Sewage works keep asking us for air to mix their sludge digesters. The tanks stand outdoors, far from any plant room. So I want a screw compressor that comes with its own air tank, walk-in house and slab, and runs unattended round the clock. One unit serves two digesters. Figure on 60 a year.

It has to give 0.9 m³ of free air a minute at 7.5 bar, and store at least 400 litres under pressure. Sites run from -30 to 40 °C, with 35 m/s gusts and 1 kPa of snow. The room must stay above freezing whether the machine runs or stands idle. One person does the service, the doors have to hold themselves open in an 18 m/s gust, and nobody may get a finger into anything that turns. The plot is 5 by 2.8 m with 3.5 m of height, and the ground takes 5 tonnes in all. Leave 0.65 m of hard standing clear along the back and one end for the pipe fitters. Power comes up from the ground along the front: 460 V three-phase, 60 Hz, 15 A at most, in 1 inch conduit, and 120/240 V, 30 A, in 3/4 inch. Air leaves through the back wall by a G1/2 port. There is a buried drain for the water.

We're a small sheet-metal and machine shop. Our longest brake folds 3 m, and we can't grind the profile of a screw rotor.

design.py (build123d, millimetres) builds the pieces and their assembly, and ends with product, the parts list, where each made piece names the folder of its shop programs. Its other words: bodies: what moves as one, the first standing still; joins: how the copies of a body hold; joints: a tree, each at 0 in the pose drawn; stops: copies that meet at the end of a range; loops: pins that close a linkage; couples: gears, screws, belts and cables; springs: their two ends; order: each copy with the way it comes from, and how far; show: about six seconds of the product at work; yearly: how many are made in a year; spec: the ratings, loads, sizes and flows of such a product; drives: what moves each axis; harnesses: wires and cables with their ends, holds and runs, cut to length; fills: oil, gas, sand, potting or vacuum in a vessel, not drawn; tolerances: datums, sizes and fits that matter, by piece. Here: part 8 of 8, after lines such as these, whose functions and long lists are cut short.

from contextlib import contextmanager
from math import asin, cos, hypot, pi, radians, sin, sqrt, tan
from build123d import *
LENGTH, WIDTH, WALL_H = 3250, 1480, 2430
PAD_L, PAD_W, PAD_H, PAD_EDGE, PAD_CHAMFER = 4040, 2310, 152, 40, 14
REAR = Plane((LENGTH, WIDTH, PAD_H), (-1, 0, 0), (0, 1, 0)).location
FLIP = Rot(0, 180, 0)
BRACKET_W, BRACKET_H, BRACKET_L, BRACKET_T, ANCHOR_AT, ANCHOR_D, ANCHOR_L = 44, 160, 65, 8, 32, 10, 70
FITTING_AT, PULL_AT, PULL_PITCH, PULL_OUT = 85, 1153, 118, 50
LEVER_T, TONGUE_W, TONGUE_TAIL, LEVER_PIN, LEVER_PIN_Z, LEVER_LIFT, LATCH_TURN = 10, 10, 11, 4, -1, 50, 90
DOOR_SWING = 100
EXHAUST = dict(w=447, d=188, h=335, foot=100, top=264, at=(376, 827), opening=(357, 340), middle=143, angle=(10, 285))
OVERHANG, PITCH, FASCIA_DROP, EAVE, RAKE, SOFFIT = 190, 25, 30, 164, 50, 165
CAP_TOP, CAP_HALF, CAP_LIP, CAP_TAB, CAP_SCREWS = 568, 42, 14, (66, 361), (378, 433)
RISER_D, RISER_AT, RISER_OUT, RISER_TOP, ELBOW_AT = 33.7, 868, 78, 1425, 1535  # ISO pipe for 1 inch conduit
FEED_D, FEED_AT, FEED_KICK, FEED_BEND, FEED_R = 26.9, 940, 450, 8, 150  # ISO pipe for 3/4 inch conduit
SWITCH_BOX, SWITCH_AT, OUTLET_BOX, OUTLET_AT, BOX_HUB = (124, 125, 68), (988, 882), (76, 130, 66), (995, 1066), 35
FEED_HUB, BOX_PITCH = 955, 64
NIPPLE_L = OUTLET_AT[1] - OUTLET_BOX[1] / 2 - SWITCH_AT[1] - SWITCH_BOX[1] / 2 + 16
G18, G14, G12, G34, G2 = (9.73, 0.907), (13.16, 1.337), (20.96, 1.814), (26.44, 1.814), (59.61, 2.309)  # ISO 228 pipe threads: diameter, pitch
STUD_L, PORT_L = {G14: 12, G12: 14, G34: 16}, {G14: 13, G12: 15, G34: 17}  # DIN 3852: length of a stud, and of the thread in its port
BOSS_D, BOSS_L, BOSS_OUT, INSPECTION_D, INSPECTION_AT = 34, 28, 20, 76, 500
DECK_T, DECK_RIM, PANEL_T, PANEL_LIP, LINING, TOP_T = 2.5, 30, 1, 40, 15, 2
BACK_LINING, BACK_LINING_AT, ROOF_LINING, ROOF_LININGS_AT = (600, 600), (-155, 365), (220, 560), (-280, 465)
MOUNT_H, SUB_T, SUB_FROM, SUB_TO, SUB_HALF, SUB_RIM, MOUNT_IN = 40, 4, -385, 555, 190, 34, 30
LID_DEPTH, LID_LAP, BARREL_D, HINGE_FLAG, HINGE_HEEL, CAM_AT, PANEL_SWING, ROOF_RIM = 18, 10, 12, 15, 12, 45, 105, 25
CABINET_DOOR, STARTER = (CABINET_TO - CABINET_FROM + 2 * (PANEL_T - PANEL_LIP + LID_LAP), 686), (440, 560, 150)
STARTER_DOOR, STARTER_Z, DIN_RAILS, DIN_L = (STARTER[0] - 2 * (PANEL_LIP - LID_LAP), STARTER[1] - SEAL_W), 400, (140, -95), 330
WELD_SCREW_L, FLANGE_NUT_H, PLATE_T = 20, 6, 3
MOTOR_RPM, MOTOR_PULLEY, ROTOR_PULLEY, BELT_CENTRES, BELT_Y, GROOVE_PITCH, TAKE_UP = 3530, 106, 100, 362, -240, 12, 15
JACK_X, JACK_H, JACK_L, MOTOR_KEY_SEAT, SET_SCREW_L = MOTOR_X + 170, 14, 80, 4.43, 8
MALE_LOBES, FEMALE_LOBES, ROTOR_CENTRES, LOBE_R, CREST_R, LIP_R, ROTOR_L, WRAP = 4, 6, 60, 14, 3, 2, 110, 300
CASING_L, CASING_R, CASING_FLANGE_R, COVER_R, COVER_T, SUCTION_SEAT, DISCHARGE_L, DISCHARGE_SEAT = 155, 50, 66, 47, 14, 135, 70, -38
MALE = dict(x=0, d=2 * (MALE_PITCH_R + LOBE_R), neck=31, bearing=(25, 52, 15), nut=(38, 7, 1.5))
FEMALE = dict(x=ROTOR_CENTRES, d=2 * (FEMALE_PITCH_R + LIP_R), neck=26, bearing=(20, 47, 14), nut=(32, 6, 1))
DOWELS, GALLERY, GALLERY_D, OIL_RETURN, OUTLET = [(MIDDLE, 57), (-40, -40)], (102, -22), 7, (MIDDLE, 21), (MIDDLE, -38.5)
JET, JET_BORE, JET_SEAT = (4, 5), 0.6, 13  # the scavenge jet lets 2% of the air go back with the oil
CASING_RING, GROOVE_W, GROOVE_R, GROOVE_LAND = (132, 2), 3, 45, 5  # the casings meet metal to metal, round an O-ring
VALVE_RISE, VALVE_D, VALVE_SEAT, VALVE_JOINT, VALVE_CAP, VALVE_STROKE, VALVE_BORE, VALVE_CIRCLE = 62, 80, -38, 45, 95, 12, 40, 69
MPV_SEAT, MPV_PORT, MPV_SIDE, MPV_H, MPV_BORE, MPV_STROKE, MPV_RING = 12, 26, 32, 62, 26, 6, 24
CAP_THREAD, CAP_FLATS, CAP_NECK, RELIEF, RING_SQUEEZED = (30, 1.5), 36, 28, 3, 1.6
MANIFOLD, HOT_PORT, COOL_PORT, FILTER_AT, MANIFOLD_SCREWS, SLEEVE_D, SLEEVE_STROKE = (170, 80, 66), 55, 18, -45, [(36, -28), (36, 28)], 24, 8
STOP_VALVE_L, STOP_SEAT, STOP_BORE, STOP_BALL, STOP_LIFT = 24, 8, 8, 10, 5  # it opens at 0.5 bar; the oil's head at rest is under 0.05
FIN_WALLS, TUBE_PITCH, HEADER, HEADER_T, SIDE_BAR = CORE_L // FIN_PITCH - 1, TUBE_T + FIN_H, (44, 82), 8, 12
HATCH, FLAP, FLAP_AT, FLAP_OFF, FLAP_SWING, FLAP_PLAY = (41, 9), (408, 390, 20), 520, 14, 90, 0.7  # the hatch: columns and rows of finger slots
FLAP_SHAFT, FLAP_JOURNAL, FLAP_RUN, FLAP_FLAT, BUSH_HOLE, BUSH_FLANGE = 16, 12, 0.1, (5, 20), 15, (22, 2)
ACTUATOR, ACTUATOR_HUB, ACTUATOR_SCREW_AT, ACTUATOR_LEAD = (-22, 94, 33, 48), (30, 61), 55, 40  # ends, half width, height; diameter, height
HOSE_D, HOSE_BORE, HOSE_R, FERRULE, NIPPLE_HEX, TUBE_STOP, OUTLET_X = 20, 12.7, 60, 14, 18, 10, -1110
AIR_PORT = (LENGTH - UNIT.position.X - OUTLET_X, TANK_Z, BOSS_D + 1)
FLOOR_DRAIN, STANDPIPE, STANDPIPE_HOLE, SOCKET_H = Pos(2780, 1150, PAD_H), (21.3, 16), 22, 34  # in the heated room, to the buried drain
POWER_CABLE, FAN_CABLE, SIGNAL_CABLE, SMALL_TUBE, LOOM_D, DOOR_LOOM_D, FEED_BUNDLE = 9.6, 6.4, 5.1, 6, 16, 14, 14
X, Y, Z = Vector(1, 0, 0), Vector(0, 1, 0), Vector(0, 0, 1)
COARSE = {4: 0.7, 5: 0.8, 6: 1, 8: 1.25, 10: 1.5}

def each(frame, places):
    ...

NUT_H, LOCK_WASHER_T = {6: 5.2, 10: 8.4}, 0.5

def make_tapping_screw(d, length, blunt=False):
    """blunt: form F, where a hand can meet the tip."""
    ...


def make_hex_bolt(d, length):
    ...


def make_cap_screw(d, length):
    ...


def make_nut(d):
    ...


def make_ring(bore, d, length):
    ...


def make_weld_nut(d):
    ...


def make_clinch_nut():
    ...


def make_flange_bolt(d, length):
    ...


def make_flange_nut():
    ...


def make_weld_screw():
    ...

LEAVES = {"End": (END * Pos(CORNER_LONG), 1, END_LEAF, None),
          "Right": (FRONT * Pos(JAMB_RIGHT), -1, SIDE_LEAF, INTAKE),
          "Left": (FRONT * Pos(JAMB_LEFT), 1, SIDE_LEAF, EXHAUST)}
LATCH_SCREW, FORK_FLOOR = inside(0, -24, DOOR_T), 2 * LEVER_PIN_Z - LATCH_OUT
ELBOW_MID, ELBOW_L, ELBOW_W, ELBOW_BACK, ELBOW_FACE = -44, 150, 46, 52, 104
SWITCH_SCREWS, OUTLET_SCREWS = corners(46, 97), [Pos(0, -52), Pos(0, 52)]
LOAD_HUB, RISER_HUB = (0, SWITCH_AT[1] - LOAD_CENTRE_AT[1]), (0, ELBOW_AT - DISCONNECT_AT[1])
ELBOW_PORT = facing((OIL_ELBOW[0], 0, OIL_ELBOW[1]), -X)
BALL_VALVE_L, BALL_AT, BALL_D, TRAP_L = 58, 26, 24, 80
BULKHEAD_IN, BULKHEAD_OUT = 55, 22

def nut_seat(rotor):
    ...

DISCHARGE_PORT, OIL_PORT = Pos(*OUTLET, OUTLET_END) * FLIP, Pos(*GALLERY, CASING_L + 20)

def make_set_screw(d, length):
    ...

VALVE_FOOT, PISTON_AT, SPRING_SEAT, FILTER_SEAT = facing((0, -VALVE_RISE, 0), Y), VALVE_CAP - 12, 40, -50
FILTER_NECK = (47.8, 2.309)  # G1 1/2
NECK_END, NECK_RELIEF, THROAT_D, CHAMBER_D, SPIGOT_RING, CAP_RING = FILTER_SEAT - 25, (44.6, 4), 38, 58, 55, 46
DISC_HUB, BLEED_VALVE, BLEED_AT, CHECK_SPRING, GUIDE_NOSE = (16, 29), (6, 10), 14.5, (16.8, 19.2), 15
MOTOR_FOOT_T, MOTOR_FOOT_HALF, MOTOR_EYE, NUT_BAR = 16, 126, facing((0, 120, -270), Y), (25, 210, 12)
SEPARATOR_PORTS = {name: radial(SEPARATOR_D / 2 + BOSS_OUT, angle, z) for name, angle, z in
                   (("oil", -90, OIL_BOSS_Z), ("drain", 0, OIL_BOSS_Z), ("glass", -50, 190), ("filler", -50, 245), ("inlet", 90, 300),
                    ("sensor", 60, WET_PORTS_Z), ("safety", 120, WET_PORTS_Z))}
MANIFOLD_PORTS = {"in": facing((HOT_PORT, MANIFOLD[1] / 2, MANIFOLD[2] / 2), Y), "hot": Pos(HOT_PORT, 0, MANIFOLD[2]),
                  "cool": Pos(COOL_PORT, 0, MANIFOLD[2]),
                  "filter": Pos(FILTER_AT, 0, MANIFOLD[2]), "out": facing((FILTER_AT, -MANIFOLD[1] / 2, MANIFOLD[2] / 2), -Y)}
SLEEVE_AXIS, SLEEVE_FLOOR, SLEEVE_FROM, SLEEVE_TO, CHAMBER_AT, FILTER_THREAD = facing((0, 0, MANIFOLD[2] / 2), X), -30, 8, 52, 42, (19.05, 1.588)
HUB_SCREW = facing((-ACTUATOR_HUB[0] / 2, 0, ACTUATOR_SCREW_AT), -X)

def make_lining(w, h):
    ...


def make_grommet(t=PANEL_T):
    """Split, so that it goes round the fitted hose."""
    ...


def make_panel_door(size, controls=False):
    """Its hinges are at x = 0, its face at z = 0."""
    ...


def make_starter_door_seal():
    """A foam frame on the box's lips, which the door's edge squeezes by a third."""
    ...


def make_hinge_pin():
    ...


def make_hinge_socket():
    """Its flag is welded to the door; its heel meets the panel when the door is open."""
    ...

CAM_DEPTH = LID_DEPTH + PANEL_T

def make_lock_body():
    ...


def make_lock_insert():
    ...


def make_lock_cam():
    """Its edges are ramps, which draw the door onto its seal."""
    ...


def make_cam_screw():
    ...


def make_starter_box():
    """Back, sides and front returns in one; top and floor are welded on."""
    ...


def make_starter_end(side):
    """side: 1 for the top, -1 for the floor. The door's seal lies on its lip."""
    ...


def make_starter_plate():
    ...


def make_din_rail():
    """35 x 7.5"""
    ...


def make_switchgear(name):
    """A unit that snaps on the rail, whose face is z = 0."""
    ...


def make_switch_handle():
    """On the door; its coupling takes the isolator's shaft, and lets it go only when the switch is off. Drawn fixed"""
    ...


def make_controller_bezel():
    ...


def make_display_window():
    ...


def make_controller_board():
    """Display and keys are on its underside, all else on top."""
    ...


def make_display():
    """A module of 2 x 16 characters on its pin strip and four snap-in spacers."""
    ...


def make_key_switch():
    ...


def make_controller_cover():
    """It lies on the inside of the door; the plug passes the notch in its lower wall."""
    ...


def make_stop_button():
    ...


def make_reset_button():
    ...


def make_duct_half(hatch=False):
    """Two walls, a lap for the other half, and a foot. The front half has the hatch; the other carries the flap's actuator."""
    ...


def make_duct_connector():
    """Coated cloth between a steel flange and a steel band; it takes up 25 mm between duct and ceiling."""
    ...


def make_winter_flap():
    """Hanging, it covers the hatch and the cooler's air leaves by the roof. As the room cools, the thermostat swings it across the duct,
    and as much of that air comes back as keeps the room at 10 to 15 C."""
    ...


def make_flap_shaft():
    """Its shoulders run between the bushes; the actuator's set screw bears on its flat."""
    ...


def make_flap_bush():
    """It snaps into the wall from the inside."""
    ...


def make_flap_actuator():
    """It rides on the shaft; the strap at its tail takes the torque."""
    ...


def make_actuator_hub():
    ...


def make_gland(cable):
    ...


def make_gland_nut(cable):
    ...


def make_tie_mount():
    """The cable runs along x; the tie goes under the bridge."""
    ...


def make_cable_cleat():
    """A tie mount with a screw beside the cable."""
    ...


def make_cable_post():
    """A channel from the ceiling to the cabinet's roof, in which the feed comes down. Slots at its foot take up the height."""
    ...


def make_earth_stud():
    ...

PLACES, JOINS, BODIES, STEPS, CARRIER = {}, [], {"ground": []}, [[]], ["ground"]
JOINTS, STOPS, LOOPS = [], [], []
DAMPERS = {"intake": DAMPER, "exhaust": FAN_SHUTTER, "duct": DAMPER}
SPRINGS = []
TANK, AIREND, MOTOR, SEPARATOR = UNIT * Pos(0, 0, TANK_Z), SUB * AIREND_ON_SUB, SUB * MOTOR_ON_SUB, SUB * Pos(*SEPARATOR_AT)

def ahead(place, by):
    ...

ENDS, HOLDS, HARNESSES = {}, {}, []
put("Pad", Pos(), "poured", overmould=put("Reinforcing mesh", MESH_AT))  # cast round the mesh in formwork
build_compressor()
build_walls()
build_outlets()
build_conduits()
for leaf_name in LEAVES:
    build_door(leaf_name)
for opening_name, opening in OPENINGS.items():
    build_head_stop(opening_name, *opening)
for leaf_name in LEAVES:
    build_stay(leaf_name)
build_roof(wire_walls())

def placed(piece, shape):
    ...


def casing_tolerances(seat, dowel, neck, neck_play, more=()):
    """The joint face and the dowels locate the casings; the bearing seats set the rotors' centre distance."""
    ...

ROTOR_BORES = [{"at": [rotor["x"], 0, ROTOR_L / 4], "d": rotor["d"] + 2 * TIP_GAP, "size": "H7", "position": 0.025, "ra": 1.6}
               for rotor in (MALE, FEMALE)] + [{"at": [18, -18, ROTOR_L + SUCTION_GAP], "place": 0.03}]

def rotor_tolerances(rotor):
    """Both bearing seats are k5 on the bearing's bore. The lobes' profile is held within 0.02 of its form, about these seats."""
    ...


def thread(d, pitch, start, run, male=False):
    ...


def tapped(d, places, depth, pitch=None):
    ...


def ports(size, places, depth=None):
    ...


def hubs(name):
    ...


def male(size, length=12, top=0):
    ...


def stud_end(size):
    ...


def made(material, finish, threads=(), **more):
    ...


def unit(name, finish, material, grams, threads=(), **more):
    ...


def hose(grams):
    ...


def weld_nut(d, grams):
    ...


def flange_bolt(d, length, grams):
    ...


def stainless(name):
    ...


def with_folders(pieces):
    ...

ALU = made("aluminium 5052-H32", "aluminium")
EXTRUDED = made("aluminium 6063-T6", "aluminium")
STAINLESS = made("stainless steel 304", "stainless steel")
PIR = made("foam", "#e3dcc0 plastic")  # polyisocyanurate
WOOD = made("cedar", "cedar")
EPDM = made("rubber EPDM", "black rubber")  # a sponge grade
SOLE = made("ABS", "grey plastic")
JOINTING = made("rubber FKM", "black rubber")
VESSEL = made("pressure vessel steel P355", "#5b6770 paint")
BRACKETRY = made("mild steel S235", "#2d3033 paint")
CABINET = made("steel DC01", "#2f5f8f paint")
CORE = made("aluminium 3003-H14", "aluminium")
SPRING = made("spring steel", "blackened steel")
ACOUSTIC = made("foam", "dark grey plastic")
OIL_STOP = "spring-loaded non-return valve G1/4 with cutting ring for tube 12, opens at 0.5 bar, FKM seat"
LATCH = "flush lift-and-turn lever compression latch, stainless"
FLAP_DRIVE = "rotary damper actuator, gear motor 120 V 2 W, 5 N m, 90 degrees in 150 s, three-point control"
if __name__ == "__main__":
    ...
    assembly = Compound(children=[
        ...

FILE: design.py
        *placed("Door lining", make_lining(CABINET_DOOR[0] - 84, CABINET_DOOR[1] - 20)),  # Door lining
        *placed("Back lining", make_lining(*BACK_LINING)),  # Back lining
        *placed("Roof lining", make_lining(*ROOF_LINING)),  # Roof lining
        *placed("Grommet", make_grommet()),  # Grommet
        *placed("Deck grommet", make_grommet(DECK_T)),  # Deck grommet
        *placed("Hinge pin", make_hinge_pin()),  # Hinge pin
        *placed("Hinge socket", make_hinge_socket()),  # Hinge socket
        *placed("Lock body", make_lock_body()),  # Lock body
        *placed("Lock insert", make_lock_insert()),  # Lock insert
        *placed("Lock nut", make_ring(19, 26, 4)),  # Lock nut
        *placed("Lock cam", make_lock_cam()),  # Lock cam
        *placed("Cam screw", make_cam_screw()),  # Cam screw
        *placed("Starter box", make_starter_box()),  # Starter box
        *placed("Starter top", make_starter_end(1)),  # Starter top
        *placed("Starter floor", make_starter_end(-1)),  # Starter floor
        *placed("Starter door", make_panel_door(STARTER_DOOR, controls=True)),  # Starter door
        *placed("Starter door seal", make_starter_door_seal()),  # Starter door seal
        *placed("Starter plate", make_starter_plate()),  # Starter plate
        *placed("DIN rail", make_din_rail()),  # DIN rail
        *placed("Isolator switch", make_switchgear("Isolator switch")),  # Isolator switch
        *placed("Motor breaker", make_switchgear("Motor breaker")),  # Motor breaker
        *placed("Contactor", make_switchgear("Contactor")),  # Contactor
        *placed("Fan breaker", make_switchgear("Fan breaker")),  # Fan breaker
        *placed("Control breaker", make_switchgear("Control breaker")),  # Control breaker
        *placed("Power supply", make_switchgear("Power supply")),  # Power supply
        *placed("Safety relay", make_switchgear("Safety relay")),  # Safety relay
        *placed("Terminal strip", make_switchgear("Terminal strip")),  # Terminal strip
        *placed("Earth block", make_switchgear("Earth block")),  # Earth block
        *placed("Controller bezel", make_controller_bezel()),  # Controller bezel
        *placed("Display window", make_display_window()),  # Display window
        *placed("Controller board", make_controller_board()),  # Controller board
        *placed("Display", make_display()),  # Display
        *placed("Key switch", make_key_switch()),  # Key switch
        *placed("Board screw", make_tapping_screw(2.9, 9.5)),  # Board screw
        *placed("Controller cover", make_controller_cover()),  # Controller cover
        *placed("Emergency stop", make_stop_button()),  # Emergency stop
        *placed("Reset button", make_reset_button()),  # Reset button
        *placed("Switch handle", make_switch_handle()),  # Switch handle
        *placed("Button nut", make_ring(22.2, 29, 6)),  # Button nut
        *placed("Gland M20", make_gland(POWER_CABLE)),  # Gland M20
        *placed("Gland nut M20", make_gland_nut(POWER_CABLE)),  # Gland nut M20
        *placed("Gland M16", make_gland(FAN_CABLE)),  # Gland M16
        *placed("Gland nut M16", make_gland_nut(FAN_CABLE)),  # Gland nut M16
        *placed("Gland M12", make_gland(SIGNAL_CABLE)),  # Gland M12
        *placed("Gland nut M12", make_gland_nut(SIGNAL_CABLE)),  # Gland nut M12
        *placed("Tie mount", make_tie_mount()),  # Tie mount
        *placed("Cable cleat", make_cable_cleat()),  # Cable cleat
        *placed("Cable post", make_cable_post()),  # Cable post
        *placed("Earth stud", make_earth_stud()),  # Earth stud
        *placed("Duct half", make_duct_half()),  # Duct half
        *placed("Front duct half", make_duct_half(hatch=True)),  # Front duct half
        *placed("Winter flap", make_winter_flap()),  # Winter flap
        *placed("Flap shaft", make_flap_shaft()),  # Flap shaft
        *placed("Flap bush", make_flap_bush()),  # Flap bush
        *placed("Flap actuator", make_flap_actuator()),  # Flap actuator
        *placed("Actuator hub", make_actuator_hub()),  # Actuator hub
        *placed("Duct connector", make_duct_connector()),  # Duct connector
        *placed("Clinch stud", make_ring(0, 6, 16)),  # Clinch stud
        *placed("Clinch nut", make_clinch_nut()),  # Clinch nut
        *placed("Flange bolt", make_flange_bolt(6, 12)),  # Flange bolt
        *placed("Guard bolt", make_flange_bolt(6, 16)),  # Guard bolt
        *placed("Flange nut", make_flange_nut()),  # Flange nut
        *placed("Weld screw", make_weld_screw()),  # Weld screw
        *placed("Panel screw", make_flange_bolt(5, 10)),  # Panel screw
        *placed("Rail screw", make_flange_bolt(5, 8)),  # Rail screw
        *placed("Bolt M8x16", make_hex_bolt(8, 16)),  # Bolt M8x16
        *placed("Bolt M8x20", make_hex_bolt(8, 20)),  # Bolt M8x20
        *placed("Bolt M8x25", make_hex_bolt(8, 25)),  # Bolt M8x25
        *placed("Bolt M10x20", make_hex_bolt(10, 20)),  # Bolt M10x20
        *placed("Bolt M10x35", make_hex_bolt(10, 35)),  # Bolt M10x35
        *placed("Jack screw", make_hex_bolt(10, JACK_L)),  # Jack screw
        *placed("Nut M10", make_nut(10)),  # Nut M10
        *placed("Weld nut M5", make_weld_nut(5)),  # Weld nut M5
        *placed("Weld nut M6", make_weld_nut(6)),  # Weld nut M6
        *placed("Weld nut M8", make_weld_nut(8)),  # Weld nut M8
        *placed("Lock washer M4", make_ring(4.3, 9, LOCK_WASHER_T)),  # Lock washer M4
        *placed("Lock washer M8", make_ring(8.4, 15, LOCK_WASHER_T)),  # Lock washer M8
        *placed("Lock washer M10", make_ring(10.5, 20, LOCK_WASHER_T)),  # Lock washer M10
        *placed("Cap screw M5x80", make_cap_screw(5, 80)),  # Cap screw M5x80
        *placed("Cap screw M6x25", make_cap_screw(6, 25)),  # Cap screw M6x25
        *placed("Cap screw M6x70", make_cap_screw(6, 70)),  # Cap screw M6x70
        *placed("Cap screw M8x25", make_cap_screw(8, 25)),  # Cap screw M8x25
        *placed("Cap screw M8x80", make_cap_screw(8, 80)),  # Cap screw M8x80
        *placed("Set screw", make_set_screw(6, SET_SCREW_L)),  # Set screw
    ])

product = {
    "name": "Enclosed rotary screw compressor",
    "yearly": 60,
    "pieces": with_folders({
        "Pad": made("concrete", "concrete"),
        "Reinforcing mesh": unit("welded reinforcing mesh, 10 mm bars at 300, with its chairs", "blackened steel", "mild steel S235", 36500),
        "End header skin": ALU,
        "Side header skin": ALU,
        "Wide corner core": PIR,
        "Narrow corner core": PIR,
        "Front wall core": PIR,
        "Far wall core": PIR,
        "Middle wall core": PIR,
        "Rear wall core": PIR,
        "End header core": PIR,
        "Side header core": PIR,
        "Stud": WOOD,
        "Corner sole": SOLE,
        "Wide sole": SOLE,
        "Narrow sole": SOLE,
        "Far sole": SOLE,
        "Far wall skin": ALU,
        "Hinge stud": WOOD,
        "Header stud": WOOD,
        "End lintel": WOOD,
        "Side lintel": WOOD,
        "Seam batten": ALU,
        "Middle wall skin": ALU,
        "Header batten": ALU,
        "Far batten": ALU,
        "End header batten": ALU,
        "Roof clip": ALU,
        "Floor bracket": made("aluminium 6061-T6", "aluminium"),
        "Far end corner skin": ALU,
        "Jamb stop": EXTRUDED,
        "End head stop": EXTRUDED,
        "Side head stop": EXTRUDED,
        "Astragal": EXTRUDED,
        "Jamb stop gasket": EPDM,
        "End head stop gasket": EPDM,
        "Side head stop gasket": EPDM,
        "Astragal gasket": EPDM,
        "Meeting gasket": EPDM,
        "End threshold": EXTRUDED,
        "End threshold gasket": EPDM,
        "Door end corner skin": ALU,
        "Side threshold": EXTRUDED,
        "Side threshold gasket": EPDM,
        "End door skin": ALU,
        "Left door skin": ALU,
        "Right door skin": ALU,
        "End door core": PIR,
        "Left door core": PIR,
        "Right door core": PIR,
        "End door liner": ALU,
        "Left door liner": ALU,
        "Right door liner": ALU,
        "Hinge block": WOOD,
        "Pull block": WOOD,
        "Hinge base": unit("strap hinge 250, chromed zinc, reversible", "chrome", "zinc", 450),
        "Hinge strap": unit("strap hinge 250, chromed zinc, reversible", "chrome", "zinc", 650),
        "End hinge corner skin": ALU,
        "Side hinge corner skin": ALU,
        "Pull": unit("bridge handle 118, M6 inserts", "black plastic", "PA6-GF30", 70,
            [thread(6, 1, (0, side * PULL_PITCH / 2, 0), Z * 14) for side in (-1, 1)]),
        "Latch body": unit(LATCH, "black paint", "stainless steel 316", 180, tapped(4, [LATCH_SCREW], 10)),
        "Latch bracket": unit("mounting bracket for the lever latch", "zinc steel", "steel DC01", 24),
        "Latch spindle": unit(LATCH, "black paint", "stainless steel 316", 110),
        "Latch lever": unit(LATCH, "black paint", "stainless steel 316", 80),
        "Exhaust hood": ALU,
        "Intake hood": ALU,
        "Exhaust hood cheek": ALU,
        "Intake hood cheek": ALU,
        "Exhaust hood angle": ALU,
        "Intake hood angle": ALU,
        "Exhaust sleeve": ALU,
        "Intake sleeve": ALU,
        "Sill strip": ALU,
        "Hood screen": ALU,
        "Blade guard": made("aluminium 5052-H32", "black paint"),
        "Damper frame": made("aluminium 5052-H32", "black paint"),
        "Shutter frame": made("aluminium 5052-H32", "black paint"),
        "Damper blade": made("aluminium 5052-H32", "black paint"),
        "Shutter blade": made("aluminium 5052-H32", "black paint"),
        "Damper rod": STAINLESS,
        "Shutter rod": STAINLESS,
        "Exhaust fan": unit("plate fan 280, motor 120 V 60 W 1550 rpm, with guard of 6 mm gaps", "black paint", "steel DC01", 2400),
        "Exhaust fan impeller": unit("plate fan 280, motor 120 V 60 W 1550 rpm, with guard of 6 mm gaps", "black paint", "steel DC01", 900),
        "Stay arm": STAINLESS,
        "Stay leaf bracket": STAINLESS,
        "Stay frame bracket": STAINLESS,
        "Stay packer": ALU,
        "Stay block": WOOD,
        "Stay bush": made("stainless steel 303", "stainless steel"),
        "Stay bolt": stainless("ISO4017 M8x30"),
        "Lock nut M8": stainless("ISO7040 M8"),
        "Meeting stile": WOOD,
        "Right roof sheet": ALU,
        "Left roof sheet": ALU,
        "Joint cover": ALU,
        "Truss": ALU,
        "End truss": ALU,
        "Purlin": ALU,
        "Lifting block": made("aluminium 6061-T6", "aluminium"),
        "Sealing screw": unit("button head sealing screw M8 x 16", "stainless steel", "stainless steel 304", 9, male((8, 1.25), 16)),
        "Gable": ALU,
        "Ceiling tray": ALU,
        "Vented ceiling tray": ALU,
        "Ceiling core": PIR,
        "Vented ceiling core": PIR,
        "Ridge cap": ALU,
        "Cap plate": ALU,
        "Cap packer": ALU,
        "Strut": unit("strut channel 41 x 41 x 166, galvanised", "zinc steel", "mild steel S235", 430),
        "Strut nut": unit("strut channel nut M6", "zinc steel", "mild steel S235", 32, tapped(6, [Pos()], 8)),
        "Clamp screw": stainless("ISO4762 M6x20"),
        "Riser clamp": unit("conduit hanger clip 1 inch", "zinc steel", "mild steel S235", 90),
        "Feed clamp": unit("conduit hanger clip 3/4 inch", "zinc steel", "mild steel S235", 80),
        "Riser conduit": made("mild steel S235", "zinc steel", [thread(RISER_D, 2.209, (0, 0, RISER_TOP + PAD_H), Z * -24, True)]),
        "Feed conduit": made("mild steel S235", "zinc steel"),
        "Conduit body": unit("conduit body LB 1 inch", "grey paint", "aluminium A380", 330,
            [thread(RISER_D, 2.209, (0, 0, 14), Z * 22), thread(RISER_D, 2.209, (0, -134, RISER_OUT), Y * 24),
             *tapped(4, [Pos(0, ELBOW_MID + side * 67, ELBOW_FACE) for side in (-1, 1)], 9)]),
        "Conduit cover": unit("cover for conduit body 1 inch, with gasket", "aluminium", "aluminium 5052-H32", 45),
        "Wall nipple": unit("conduit nipple 1 x 4 inch", "zinc steel", "mild steel S235", 230,
            [thread(RISER_D, 2.209, (0, 0, z), Z * 22, True) for z in (0, 78)]),
        "Box nipple": unit("conduit nipple 3/4 x 3 inch", "zinc steel", "mild steel S235", 110,
            [thread(FEED_D, 1.814, (0, 0, z), Z * 14, True) for z in (0, NIPPLE_L - 14)]),
        "Junction box": unit("weatherproof box, two-gang, 3/4 inch hubs", "grey paint", "aluminium A380", 420,
            [thread(FEED_D, 1.814, (0, 0, 0), Z * 12), thread(FEED_D, 1.814, (OUTLET_AT[0] - SWITCH_AT[0], SWITCH_BOX[1] / 2, BOX_HUB), Y * -8),
             thread(FEED_D, 1.814, (FEED_HUB - SWITCH_AT[0], -SWITCH_BOX[1] / 2, BOX_HUB), Y * 8),
             *tapped(4, each(Pos(0, 0, SWITCH_BOX[2]), SWITCH_SCREWS), 10)]),
        "Receptacle box": unit("weatherproof box, one-gang, 3/4 inch hub", "dark grey paint", "aluminium A380", 280,
            [thread(FEED_D, 1.814, (0, -OUTLET_BOX[1] / 2, BOX_HUB), Y * 8), *tapped(4, each(Pos(0, 0, OUTLET_BOX[2]), OUTLET_SCREWS), 10)]),
        "Blank cover": unit("weatherproof blank cover, two-gang", "#9da1a8 paint", "aluminium 5052-H32", 80),
        "Receptacle": unit("ground-fault receptacle 120 V 20 A with in-use cover", "grey plastic", "PC", 190),
        "Clear cover": unit("ground-fault receptacle 120 V 20 A with in-use cover", "clear", "PC", 95),
        "Equipment board": made("plywood", "plywood"),
        "Disconnect": unit("enclosed fused disconnect switch 600 V 30 A, lockable, 16 A slow fuses", "grey paint", "steel DC01", 4200,
            [thread(RISER_D, 2.209, (*RISER_HUB, 0), Z * 10), *hubs("Disconnect")]),
        "Load centre": unit("load centre 120/240 V with ground-fault breakers, three 16 A and one 6 A", "grey paint", "steel DC01", 4300,
            [thread(FEED_D, 1.814, (*LOAD_HUB, 0), Z * 7), *hubs("Load centre")]),
        "Thermostat": unit("two-stage thermostat 120 V 16 A: floating contact for a damper at 10 to 15 C, fan contact at 30 C", "grey paint",
            "steel DC01", 600, hubs("Thermostat")),
        "Heater rail": EXTRUDED,
        "Front wall skin": ALU,
        "Heater": unit("wall heater 120 V 1500 W with thermostat and thermal cut-out", "light grey paint", "steel DC01", 4500, hubs("Heater")),
        "Anchor": unit("concrete screw anchor 10 x 70, stainless", "stainless steel", "stainless steel 304", 55,
            [thread(ANCHOR_D, -7, (0, 0, 0), Z * -ANCHOR_L, True)]),
        "Sheet screw": stainless("TAPPING 5.5x16"),
        "Stud screw": stainless("TAPPING 5.5x32"),
        "Long screw": stainless("TAPPING 5.5x45"),
        "Small screw": stainless("TAPPING 4.8x13"),
        "Astragal screw": stainless("TAPPING 4.8x50"),
        "Pull screw": stainless("ISO4762 M6x50"),
        "Cover screw": stainless("ISO7045 M4x8"),
        "Rivet": stainless("RIVET 4x2.54"),
        "Nut M6": stainless("ISO4032 M6"),
        "Receiver shell": VESSEL,
        "Receiver head": VESSEL,
        "Saddle": made("mild steel S235", "#5b6770 paint"),
        "Cradle": made("mild steel S235", "#5b6770 paint"),
        "Drain lug": made("mild steel S235", "#5b6770 paint"),
        "Drain wall skin": ALU,
        "Weld boss": made("mild steel S235", "#5b6770 paint", ports(G12, [Pos()], BOSS_L)),
        "Small weld boss": made("mild steel S235", "#5b6770 paint", ports(G14, [Pos()], BOSS_OUT)),
        "Inspection boss": made("mild steel S235", "#5b6770 paint", ports(G2, [Pos()], BOSS_OUT)),
        "Inspection plug": unit("sealing plug DIN 908 G2", "zinc steel", "mild steel S235", 430, male(G2, 18)),
        "Safety valve": unit("safety valve G1/2, 11 bar", "brass", "brass CW617N", 190, male(G12)),
        "Pressure gauge": unit("pressure gauge 63, 16 bar, G1/4", "stainless steel", "stainless steel 304", 140, male(G14, 11)),
        "Pressure transducer": unit("pressure transducer 16 bar, 4-20 mA, G1/4, M12 plug", "stainless steel", "stainless steel 304", 70,
            male(G14, 8)),
        "Temperature probe": unit("temperature sensor Pt1000, G1/8, with its lead", "stainless steel", "stainless steel 304", 20, male(G18, 8)),
        "Drain valve": unit("timed solenoid drain valve G1/2, 24 V 8 W", "black plastic", "brass CW617N", 420, male(G12)),
        "Nipple": unit("adjustable double nipple G1/2 with locknut and O-ring, ISO 1179-3", "zinc steel", "mild steel S235", 100,
                       [*stud_end(G12), *male(G12, STUD_L[G12], NIPPLE_HEX + STUD_L[G12])]),
        "Plug": unit("sealing plug G1/2", "zinc steel", "mild steel S235", 70, male(G12)),
        "Sight glass": unit("oil sight glass G1/2, 16 bar", "brass", "brass CW617N", 45, male(G12)),
        "Push-in fitting": unit("push-in fitting G1/8 for tube 6, FKM seal", "brass", "brass CW617N", 14, male(G18, 7)),
        "Scavenge fitting": unit("scavenge fitting G1/8 for tube 6, with dip pipe", "brass", "brass CW617N", 32, male(G18, 7)),
        "Scavenge jet": unit("orifice set screw M4 x 5, bore 0.6, with thread lock", "brass", "brass C360", 0.4,
            male((JET[0], COARSE[JET[0]]), JET[1])),
        "Drain fitting": unit("twin push-in fitting G1/2 for tube 6", "brass", "brass CW617N", 48, male(G12, 7)),
        "Ball valve": unit("ball valve G1/2, 40 bar", "brass", "brass CW617N", 190, [*male(G12), *ports(G12, [Pos(0, 0, BALL_VALVE_L)])]),
        "Valve lever": unit("ball valve G1/2, 40 bar", "red paint", "steel DC01", 45),
        "Drain cock": unit("ball valve G1/2 with wing lever, 40 bar, 150 C", "brass", "brass CW617N", 190,
                           [*male(G12), *ports(G12, [Pos(0, 0, BALL_VALVE_L)])]),
        "Cock lever": unit("ball valve G1/2 with wing lever, 40 bar, 150 C", "red paint", "steel DC01", 35),
        "Drain elbow": unit("adjustable street elbow G1/2 with locknut and O-ring", "zinc steel", "mild steel S235", 190,
                            [*stud_end(G12), *ports(G12, [ELBOW_PORT])]),
        "Standpipe": unit("stainless drain pipe 1/2 inch with socket G1/2", "stainless steel", "stainless steel 304", 280,
                          ports(G12, [Pos(0, 0, SOCKET_H)])),
        "Water separator": unit("cyclone water separator G1/2 with float drain, 16 bar", "dark grey paint", "aluminium A380", 950,
            ports(G12, [FLIP, Pos(0, 0, TRAP_L)])),
        "Bulkhead": made("aluminium 6061-T6", "aluminium", ports(G12, [Pos(0, 0, BULKHEAD_OUT), Pos(0, 0, -BULKHEAD_IN) * FLIP], 16)),
        "Rear wall skin": ALU,
        "Hose end": unit("crimp hose end with swivel G1/2", "zinc steel", "mild steel S235", 95, stud_end(G12)),
        "Hot oil hose": hose(210),
        "Cool oil hose": hose(240),
        "Hot air hose": hose(130),
        "Cool air hose": hose(560),
        "Outlet hose": hose(190),
        "Oil drain hose": hose(220),
        "Discharge union": unit("cutting-ring union 22 x G3/4", "zinc steel", "mild steel S235", 150, stud_end(G34)),
        "Oil union": unit("cutting-ring union 12 x G1/4", "zinc steel", "mild steel S235", 50, stud_end(G14)),
        "Oil stop valve": unit(OIL_STOP, "zinc steel", "mild steel S235", 90, stud_end(G14)),
        "Oil stop ball": unit(OIL_STOP, "steel", "bearing steel 100Cr6", 4),
        "Discharge pipe": made("mild steel S235", "zinc steel"),
        "Oil pipe": made("mild steel S235", "zinc steel"),
        "Rotor casing": made("cast iron", "#3c4146 paint"),
        "Discharge casing": made("cast iron", "#3c4146 paint"),
        "Drive cover": made("cast iron", "#3c4146 paint"),
        "Bearing cover": made("cast iron", "#3c4146 paint"),
        "Casing ring": unit("O-ring {} x {}, FKM".format(*CASING_RING), "black rubber", "rubber FKM", 2.5),
        "Drive cover gasket": JOINTING,
        "Bearing cover gasket": JOINTING,
        "Inlet gasket": JOINTING,
        "Male rotor": made("ductile iron GJS-600", "steel", male((25, 1.5), 7, nut_seat(MALE))),

        "Female rotor": made("ductile iron GJS-600", "steel", male((20, 1), 6, nut_seat(FEMALE))),
        "Male roller bearing outer": unit("cylindrical roller bearing NU205", "steel", "bearing steel 100Cr6", 100),
        "Male roller bearing inner": unit("cylindrical roller bearing NU205", "steel", "bearing steel 100Cr6", 35),
        "Male thrust bearing outer": unit("four-point contact ball bearing QJ205 C2", "steel", "bearing steel 100Cr6", 100),
        "Male thrust bearing inner": unit("four-point contact ball bearing QJ205 C2", "steel", "bearing steel 100Cr6", 45),
        "Female roller bearing outer": unit("cylindrical roller bearing NU204", "steel", "bearing steel 100Cr6", 83),
        "Female roller bearing inner": unit("cylindrical roller bearing NU204", "steel", "bearing steel 100Cr6", 27),
        "Female thrust bearing outer": unit("four-point contact ball bearing QJ204 C2", "steel", "bearing steel 100Cr6", 80),
        "Female thrust bearing inner": unit("four-point contact ball bearing QJ204 C2", "steel", "bearing steel 100Cr6", 35),
        "Male locknut": unit("self-locking locknut KM5, M25 x 1.5", "steel", "steel C45", 28, ports((25, 1.5), [FLIP], 7)),
        "Female locknut": unit("self-locking locknut KM4, M20 x 1", "steel", "steel C45", 19, ports((20, 1), [FLIP], 6)),
        "Male shim": unit("shim ring DIN 988 25 x 35 x 1", "steel", "spring steel", 3.7),
        "Female shim": unit("shim ring DIN 988 20 x 28 x 1", "steel", "spring steel", 2.3),
        "Male wave spring": unit("wave spring for a bearing of 52, 4 high when free, 250 N at 2", "blackened steel", "spring steel", 5),
        "Female wave spring": unit("wave spring for a bearing of 47, 4 high when free, 220 N at 2", "blackened steel", "spring steel", 4.5),
        "Shaft seal": unit("radial shaft seal 30 x 40 x 7, pressure type, FKM", "black rubber", "rubber FKM", 9),
        "Seal sleeve": unit("hardened and ground inner ring IR 25 x 30 x 38.5", "steel", "bearing steel 100Cr6", 65),
        "Pulley spacer": made("free-cutting steel 11SMnPb30", "blackened steel"),
        "Dowel": {"bought": "ISO2338 6x16"},
        "Eyebolt": unit("lifting eyebolt DIN 580 M8", "zinc steel", "mild steel S235", 50, male((8, 1.25), 13)),
        "Inlet valve body": made("aluminium A356", "aluminium", male(FILTER_NECK, 21, FILTER_SEAT - NECK_RELIEF[1])),
        "Inlet cylinder": made("aluminium 6061-T6", "aluminium"),
        "Inlet cylinder ring": {"bought": "ORING 55x2", "material": "rubber FKM"},
        "Inlet cap": made("aluminium 6061-T6", "aluminium"),
        "Inlet cap ring": {"bought": "ORING 46x2", "material": "rubber FKM"},
        "Throttle": made("brass C360", "brass"),
        "Throttle spring": STAINLESS,
        "Bleed valve": unit("screw-in check valve M6, bore 2.5, FKM seat, with thread lock", "stainless steel", "stainless steel 303", 1.6,
                            male((BLEED_VALVE[0], 1), BLEED_VALVE[1], BLEED_VALVE[1])),
        "Valve rod": made("stainless steel 303", "stainless steel"),
        "Lock nut M6": unit("self-locking nut DIN 985 M6", "stainless steel", "stainless steel 304", 2.4, tapped(6, [FLIP], 6)),
        "Inlet piston": made("brass C360", "brass"),
        "Inlet piston ring": {"bought": "ORING 35x3", "material": "rubber FKM"},
        "Inlet spring": SPRING,
        "Solenoid valve": unit("2/2 solenoid valve, normally open, G1/8, 24 V 8 W", "black plastic", "brass CW617N", 260, male(G18, 8)),
        "Silencer": unit("sintered bronze silencer G1/8", "brass", "brass CW617N", 11, male(G18, 6)),
        "Air filter": unit("intake filter 1.4 m3/min, G1 1/2 neck, paper element", "black plastic", "PP", 650, ports(FILTER_NECK, [FLIP], 25)),
        "Motor": unit("induction motor NEMA 215T, 7.5 kW, 460 V, 3530 rpm, aluminium frame", "#56707f paint", "aluminium A380", 48800,
            hubs("Motor") + tapped(8, [MOTOR_EYE], 16)),
        "Motor shaft": unit("induction motor NEMA 215T, 7.5 kW, 460 V, 3530 rpm, aluminium frame", "steel", "steel C45", 1200),
        "Motor key": unit("parallel key 5/16 inch x 36", "steel", "steel C45", 17),
        "Rotor key": unit("parallel key DIN 6885 A 8 x 7 x 36", "steel", "steel C45", 15),
        "Motor pulley": made("cast iron", "blackened steel"),
        "Rotor pulley": made("cast iron", "blackened steel"),
        "Belt": unit("V-belt XPZ 1047", "black rubber", "rubber EPDM", 75),
        "Subframe": BRACKETRY,
        "Pedestal": BRACKETRY,
        "Jack bracket": BRACKETRY,
        "Nut bar": made("mild steel S235", "zinc steel"),
        "Isolator": unit("rubber mount 50 x 40, M8 inserts", "black rubber", "rubber NR", 130, tapped(8, [FLIP, Pos(0, 0, MOUNT_H)], 15)),
        "Belt guard": made("steel DC01", "yellow paint"),
        "Guard back": made("steel DC01", "yellow paint"),
        "Separator base": VESSEL,
        "Separator shell": VESSEL,
        "Separator flange": VESSEL,
        "Separator skirt": made("mild steel S235", "steel"),
        "Separator inlet": made("mild steel S235", "#5b6770 paint"),
        "Tube stay": made("mild steel S235", "#5b6770 paint"),
        "Separator lid": VESSEL,
        "Separator element": unit("air-oil separator element 100 x 130 with flange gaskets", "zinc steel", "galvanised steel DX51D", 700),
        "Pressure valve body": made("aluminium 6061-T6", "aluminium", ports(CAP_THREAD, [Pos(0, 0, MPV_H)], 17)),
        "Pressure valve ring": {"bought": "ORING 24x2", "material": "rubber FKM"},
        "Check poppet": made("stainless steel 303", "stainless steel"),
        "Poppet seal": JOINTING,
        "Poppet spring": STAINLESS,
        "Poppet screw": unit("flange screw M4 x 8, stainless, with thread lock", "stainless steel", "stainless steel 304", 2, male((4, 0.7), 8)),
        "Pressure piston": made("brass C360", "brass"),
        "Pressure piston ring": {"bought": "ORING 15x3", "material": "rubber FKM"},
        "Pressure spring": SPRING,
        "Pressure cap": made("brass C360", "brass", male(CAP_THREAD, 11, MPV_H - RELIEF)),
        "Oil manifold": made("aluminium 6061-T6", "aluminium",
            [*ports(CAP_THREAD, [SLEEVE_AXIS * Pos(0, 0, MANIFOLD[0] / 2)], 17), *ports(FILTER_THREAD, [MANIFOLD_PORTS["filter"]])]),
        "Manifold shim": unit("laminated shim washer 8.4 x 24 x 2", "stainless steel", "stainless steel 304", 6),
        "Thermal sleeve": made("brass C360", "brass"),
        "Thermal spring": SPRING,
        "Thermal cap": made("brass C360", "brass", [*male(CAP_THREAD, 11, -RELIEF), *ports((10, 1), [Pos(0, 0, -14) * FLIP], 13)]),
        "Cap ring": {"bought": "ORING 28x2", "material": "rubber FKM"},
        "Wax element": unit("wax thermostat element 70 C, stroke 8, M10 x 1", "copper", "brass C260", 25, male((10, 1), 10, MANIFOLD[0] / 2 - 4)),
        "Filter spigot": made("free-cutting steel 11SMnPb30", "steel", male(FILTER_THREAD, 28, 28)),
        "Oil filter": unit("spin-on oil filter 76 x 93, 3/4-16, gasket 62 x 71, 14 bar", "white paint", "steel DC01", 330, ports(FILTER_THREAD, [Pos(0, 0, 12)], 10)),
        "Cooler tube": CORE,
        "Cooler fin": made("aluminium 3003 brazing sheet", "aluminium"),
        "Tube plate": made("aluminium 3003 brazing sheet", "aluminium"),
        "Side bar": CORE,
        "Thread insert": unit("thread insert M6 in M10 x 12", "stainless steel", "stainless steel 304", 4.5,
            [*male((10, 1.5), SIDE_BAR, SIDE_BAR), *tapped(6, [FLIP], SIDE_BAR)]),
        "Oil header": EXTRUDED,
        "Air header": EXTRUDED,
        "Header cap": ALU,
        "Header baffle": ALU,
        "Cooler boss": made("aluminium 6061-T6", "aluminium"),
        "Shroud": made("galvanised steel DX51D", "zinc steel"),
        "Cooler fan": unit("plate fan 330, motor 460 V 180 W 1650 rpm, with guard of 6 mm gaps", "black paint", "steel DC01", 3000),
        "Cooler fan impeller": unit("plate fan 330, motor 460 V 180 W 1650 rpm, with guard of 6 mm gaps", "black paint", "steel DC01", 1200),
        "Deck": BRACKETRY,
        "Left end panel": CABINET,
        "Right end panel": CABINET,
        "Back panel": CABINET,
        "Cabinet roof": CABINET,
        "Cabinet door": CABINET,
        "End lining": ACOUSTIC,
        "Door lining": ACOUSTIC,
        "Back lining": ACOUSTIC,
        "Roof lining": ACOUSTIC,
        "Grommet": unit("split grommet 20 in a hole of 36", "black rubber", "rubber EPDM", 8),
        "Deck grommet": unit("split grommet 20 in a hole of 36, for 2.5 mm sheet", "black rubber", "rubber NBR", 10),
        "Hinge pin": made("mild steel S235", "#2f5f8f paint"),
        "Hinge socket": made("mild steel S235", "#2f5f8f paint"),
        "Lock body": unit("quarter-turn lock, square 8", "chrome", "zinc", 35, male((19, 1), 16)),
        "Lock insert": unit("quarter-turn lock, square 8", "chrome", "zinc", 22, tapped(4, [Pos(0, 0, -CAM_DEPTH - 2) * FLIP], 10)),
        "Lock nut": unit("lock's ring nut M19 x 1", "zinc steel", "mild steel S235", 8, ports((19, 1), [FLIP], 4)),
        "Lock cam": unit("cam 43 for quarter-turn lock", "zinc steel", "steel DC01", 17),
        "Cam screw": unit("flange screw M4 x 8", "zinc steel", "bolt steel 23MnB4", 2, male((4, 0.7), 8)),
        "Starter box": made("steel DC01", "light grey paint"),
        "Starter top": made("steel DC01", "light grey paint"),
        "Starter floor": made("steel DC01", "light grey paint"),
        "Starter door": made("steel DC01", "light grey paint"),
        "Starter door seal": ACOUSTIC,
        "Starter plate": made("galvanised steel DX51D", "zinc steel"),
        "DIN rail": unit("DIN rail 35 x 7.5 x 330", "zinc steel", "steel DC01", 110),
        "Isolator switch": unit("switch disconnector with door shaft, 3 poles and earth terminal, 600 V 32 A", "light grey plastic", "PA6 V0", 220),
        "Motor breaker": unit("motor protection breaker with overload release 10-16 A and auxiliary contact", "light grey plastic", "PA6 V0", 350),
        "Contactor": unit("contactor 18 A AC-3, coil 24 V, one make and one mirror break contact", "dark grey plastic", "PA6 V0", 480),
        "Fan breaker": unit("motor protection breaker 0.4-0.63 A", "light grey plastic", "PA6 V0", 280),
        "Control breaker": unit("circuit breaker, 2 poles, 480 V 2 A", "light grey plastic", "PA6 V0", 240),
        "Power supply": unit("power supply 460 V to 24 V, 120 W", "aluminium", "aluminium 5052-H32", 650),
        "Safety relay": unit("safety relay 24 V, two channels, monitored manual reset, two contacts", "yellow plastic", "PA6 V0", 280),
        "Terminal strip": unit("terminal strip, 28 ways 4 mm2, with earth terminals", "grey plastic", "PA6 V0", 480),
        "Earth block": unit("earth terminal block for the rail, 10 joined ways 4 mm2", "green plastic", "PA6 V0", 90),
        "Controller bezel": made("PA12", "dark grey plastic"),
        "Display window": made("acrylic", "clear"),
        "Controller board": made("FR4", "green plastic"),
        "Display": unit("LCD module WC1602A, 2 x 16 characters, 5 V 0.1 W, with pin strip and spacers", "#55702f plastic", "FR4", 32),
        "Key switch": unit("sealed tactile key switch 10 x 10 with round cap, 24 V 50 mA", "light grey plastic", "PA6", 1.5),
        "Board screw": {"bought": "TAPPING 2.9x9.5"},
        "Controller cover": made("PA12", "dark grey plastic"),
        "Emergency stop": unit("emergency stop button 22 mm, two break contacts", "red plastic", "PA6 V0", 60, male((22.2, 1), 12)),
        "Reset button": unit("push button 22 mm, one make contact, 24 V 1 A", "blue plastic", "PA6 V0", 35, male((22.2, 1), 12)),
        "Switch handle": unit("padlockable rotary handle with door interlock, 22 mm", "red plastic", "PA6 V0", 85, male((22.2, 1), 12)),
        "Button nut": unit("button's ring nut M22 x 1", "black plastic", "PA6", 2, ports((22.2, 1), [FLIP], 6)),
        "Gland M20": unit("cable gland M20 x 1.5", "grey plastic", "PA6", 11, male((20, 1.5), 8)),
        "Gland nut M20": unit("locknut M20 x 1.5", "grey plastic", "PA6", 1.4, ports((20, 1.5), [FLIP], 4)),
        "Gland M16": unit("cable gland M16 x 1.5", "grey plastic", "PA6", 7, male((16, 1.5), 8)),
        "Gland nut M16": unit("locknut M16 x 1.5", "grey plastic", "PA6", 0.9, ports((16, 1.5), [FLIP], 4)),
        "Gland M12": unit("cable gland M12 x 1.5", "grey plastic", "PA6", 4, male((12, 1.5), 8)),
        "Gland nut M12": unit("locknut M12 x 1.5", "grey plastic", "PA6", 0.5, ports((12, 1.5), [FLIP], 4)),
        "Tie mount": unit("bonded cable tie mount 22 x 22", "black plastic", "PA6", 1),
        "Cable cleat": unit("screw-on cable tie cleat 22 x 33", "black plastic", "PA6", 1.5),
        "Cable post": ALU,
        "Earth stud": unit("earthing weld stud M6", "copper", "mild steel S235", 4, male((6, 1), 12, 14)),
        "Duct half": ALU,
        "Front duct half": ALU,
        "Winter flap": ALU,
        "Flap shaft": made("aluminium 6061-T6", "aluminium"),
        "Flap bush": unit("snap-in flanged plain bearing 12, for a hole of 15 in sheet, 130 C", "black plastic", "PA6-GF30", 1.2),
        "Flap actuator": unit(FLAP_DRIVE, "orange plastic", "PC", 420),
        "Actuator hub": unit(FLAP_DRIVE, "zinc steel", "mild steel S235", 80, tapped(6, [HUB_SCREW], (ACTUATOR_HUB[0] - FLAP_JOURNAL) / 2)),
        "Duct connector": unit("duct connector 420 x 420 x 150, coated glass cloth between steel flange and band", "zinc steel",
                               "galvanised steel DX51D", 1100),
        "Clinch stud": stainless("STUD M6x16"),
        "Clinch nut": {"bought": "CLINCH M6"},
        "Flange bolt": flange_bolt(6, 12, 7),
        "Guard bolt": flange_bolt(6, 16, 8),
        "Flange nut": unit("serrated flange nut DIN 6923 M6", "zinc steel", "bolt steel 23MnB4", 3.5, tapped(6, [FLIP], FLANGE_NUT_H)),
        "Weld screw": unit("weld screw DIN 34817 M6 x 20", "steel", "bolt steel 23MnB4", 7, male((6, 1), WELD_SCREW_L)),
        "Panel screw": flange_bolt(5, 10, 4),
        "Rail screw": flange_bolt(5, 8, 3.7),
        "Bolt M8x16": {"bought": "ISO4017 M8x16"},
        "Bolt M8x20": {"bought": "ISO4017 M8x20"},
        "Bolt M8x25": {"bought": "ISO4017 M8x25"},
        "Bolt M10x20": {"bought": "ISO4017 M10x20"},
        "Bolt M10x35": {"bought": "ISO4017 M10x35"},
        "Jack screw": {"bought": "ISO4017 M10x80"},
        "Nut M10": {"bought": "ISO4032 M10"},
        "Weld nut M5": weld_nut(5, 2),
        "Weld nut M6": weld_nut(6, 2.8),
        "Weld nut M8": weld_nut(8, 7.4),
        "Lock washer M4": stainless("DIN137 M4"),
        "Lock washer M8": {"bought": "DIN137 M8"},
        "Lock washer M10": {"bought": "DIN137 M10"},
        "Cap screw M5x80": {"bought": "ISO4762 M5x80"},
        "Cap screw M6x25": {"bought": "ISO4762 M6x25"},
        "Cap screw M6x70": {"bought": "ISO4762 M6x70"},
        "Cap screw M8x25": {"bought": "ISO4762 M8x25"},
        "Cap screw M8x80": {"bought": "ISO4762 M8x80"},
        "Set screw": unit("set screw M6 x 8, precoated with sealing thread lock", "blackened steel", "bolt steel 23MnB4", 1.3, male((6, 1), SET_SCREW_L)),
    }),
    "bodies": BODIES, "joins": JOINS, "joints": JOINTS, "stops": STOPS, "loops": LOOPS, "springs": SPRINGS, "order": STEPS[0],
    # 460 V, 3 phases, 13 A: tall conduit, disconnect, "Compressor feed", isolator, motor breaker, contactor.
    #   Motor, 7.5 kW, 12 A: "Motor cable". Cooler fan, 0.5 A: fan breaker, "Cooler fan cable".
    # 24 V, 5 A: control breaker and power supply, "Starter wiring". The stop button drops the safety relay, which feeds the contactor's coil.
    #   It has two channels, and closes again only on the reset button, with the contactor open. When READY falls (stop or overload),
    #   the controller drops RUN, and gives it again only on its start key, with the sump under 1 bar.
    #   Controller's inputs: sump pressure and discharge temperature ("Cabinet cables"), receiver pressure ("Receiver cable"), READY.
    #   Its outputs: contactor, load solenoid ("Cabinet cables") and drain valve ("Drain cable"), 0.35 A each.
    # 120/240 V, 30 A: short conduit, junction box, load centre and receptacle ("House supply").
    #   Heaters, 12.5 A each: "Front heater cable", "Rear heater cable". Exhaust fan, 0.6 A: "Thermostat cable", "Exhaust fan cable".
    #   Winter flap's actuator, 0.02 A: the thermostat's floating contact, "Flap cable", which runs with the compressor's feed.
    # Earth: a block in the starter, with a wire each to motor, fan, supply and the studs on plate, box and door; "Deck bond" for deck,
    #   cabinet and receiver; "Subframe bond" for what stands on the rubber mounts; "House bond" for ceiling, roof and walls.
    "harnesses": HARNESSES,
    "couples": [{"follows": "male rotor", "drive": "motor", "between": ["Rotor pulley-1", "Motor pulley-1"], "belt": "Belt-1"},
                {"follows": "female rotor", "drive": "male rotor", "ratio": -MALE_LOBES / FEMALE_LOBES,
                 "between": ["Female rotor-1", "Male rotor-1"]}],
    "drives": [{"joint": "motor", "by": ["Motor-1", "Motor shaft-1"], "rated": 20, "peak": 50, "speed": 6 * MOTOR_RPM, "brake": False},
               {"joint": "cooler fan", "by": ["Cooler fan-1", "Cooler fan impeller-1"], "rated": 0.7, "peak": 1.4, "speed": 9900, "brake": False},
               {"joint": "exhaust fan", "by": ["Exhaust fan-1", "Exhaust fan impeller-1"], "rated": 0.2, "peak": 0.4, "speed": 9300, "brake": False},
               {"joint": "winter flap", "by": ["Flap actuator-1", "Actuator hub-1"], "rated": 5, "peak": 5, "speed": 0.6, "brake": True},
               # Pilot air at 4 to 8.6 bar shuts the inlet valve; its spring draws the rod back, and frees the throttle.
               {"joint": "inlet valve", "by": ["Inlet cap-1", "Inlet piston-1"], "rated": 500, "peak": 1000, "speed": 40, "brake": False}],
    "show": [{"move": {f"{name.lower()} lever": LEVER_LIFT for name in LEAVES}, "seconds": 0.3},
             {"move": {**{f"{name.lower()} latch": LATCH_TURN for name in LEAVES}, "cabinet lock": 90}, "seconds": 0.4},
             {"move": {"end door": DOOR_SWING, "left door": DOOR_SWING}, "seconds": 1},
             {"move": {"right door": DOOR_SWING}, "seconds": 0.8},
             {"move": {"cabinet door": PANEL_SWING, "inlet valve": VALVE_STROKE}, "seconds": 0.8},
             {"move": {"motor": 360, "cooler fan": 360, "exhaust fan": 360, "inlet valve": 0, "pressure valve": MPV_STROKE,
                       "oil stop valve": STOP_LIFT,
                       **{f"{name} blade {i + 1}": 60 for name, damper in DAMPERS.items() for i in range(len(damper["rods"]))}},
              "seconds": 1, "steady": True},
             {"move": {"motor": 1440, "cooler fan": 1440, "exhaust fan": 1440, "inlet check": VALVE_STROKE, "check valve": MPV_STROKE,
                       "thermal valve": SLEEVE_STROKE, "winter flap": FLAP_SWING / 2},
              "seconds": 2.2, "steady": True}],
    "tolerances": {"Rotor casing": casing_tolerances(SUCTION_SEAT + 5, 5, SUCTION_SEAT - 5, 0.3, ROTOR_BORES),
                   "Discharge casing": casing_tolerances(DISCHARGE_SEAT - 5, -5, DISCHARGE_SEAT / 2, 0.2),
                   "Male rotor": rotor_tolerances(MALE), "Female rotor": rotor_tolerances(FEMALE)},
    "fills": [{"in": "Separator shell-1", "of": "mineral oil", "litres": 3.8}],
    "spec": {"grams": 4040000, "size": [PAD_L - PAD_EDGE + OVERHANG, PAD_W - PAD_EDGE + EXHAUST["d"], PAD_H + WALL_H + CAP_TOP],
             "volts": 460, "watts": 7500, "rpm": MOTOR_RPM, "use": "outdoor", "celsius": [-34, 45],
             "hot": {"Heater-1": 70, "Heater-2": 70, "Separator element-1": 85, "Wax element-1": 85},
             "flows": [{"of": "air", "bar": 8.6, "in": list(ahead(AIREND * DISCHARGE_PORT, -20)), "out": list(ahead(REAR * Pos(*AIR_PORT[:2]), 0)),
                        "open": {"pressure valve": MPV_STROKE, "check valve": MPV_STROKE}, "shut": {"pressure valve": 0, "check valve": 0},
                        "bore": 10},
                       {"of": "oil", "bar": 8.6, "in": list(ahead(SEPARATOR * SEPARATOR_PORTS["oil"], -BOSS_OUT)),
                        "out": list((AIREND * Pos(*GALLERY, ROTOR_L / 2)).position),
                        "open": {"oil stop valve": STOP_LIFT}, "shut": {"oil stop valve": 0}, "bore": 3}],
             "loads": [{"in": "Receiver shell-1", "bar": 11}, {"in": "Separator shell-1", "bar": 11}, {"joint": "motor", "newton_metres": 20}],
             "mates": [["Bulkhead-1", "G1/2 port", list(ahead(REAR * Pos(*AIR_PORT[:2]), BULKHEAD_OUT)), [0, 1, 0]],
                       ["Male rotor-1", "keyed shaft 24"], ["Rotor pulley-1", "keyed hub 24"], ["Motor pulley-1", "keyed hub 1 3/8 in"],
                       ["Starter door-1", "22 hole"]]},
}
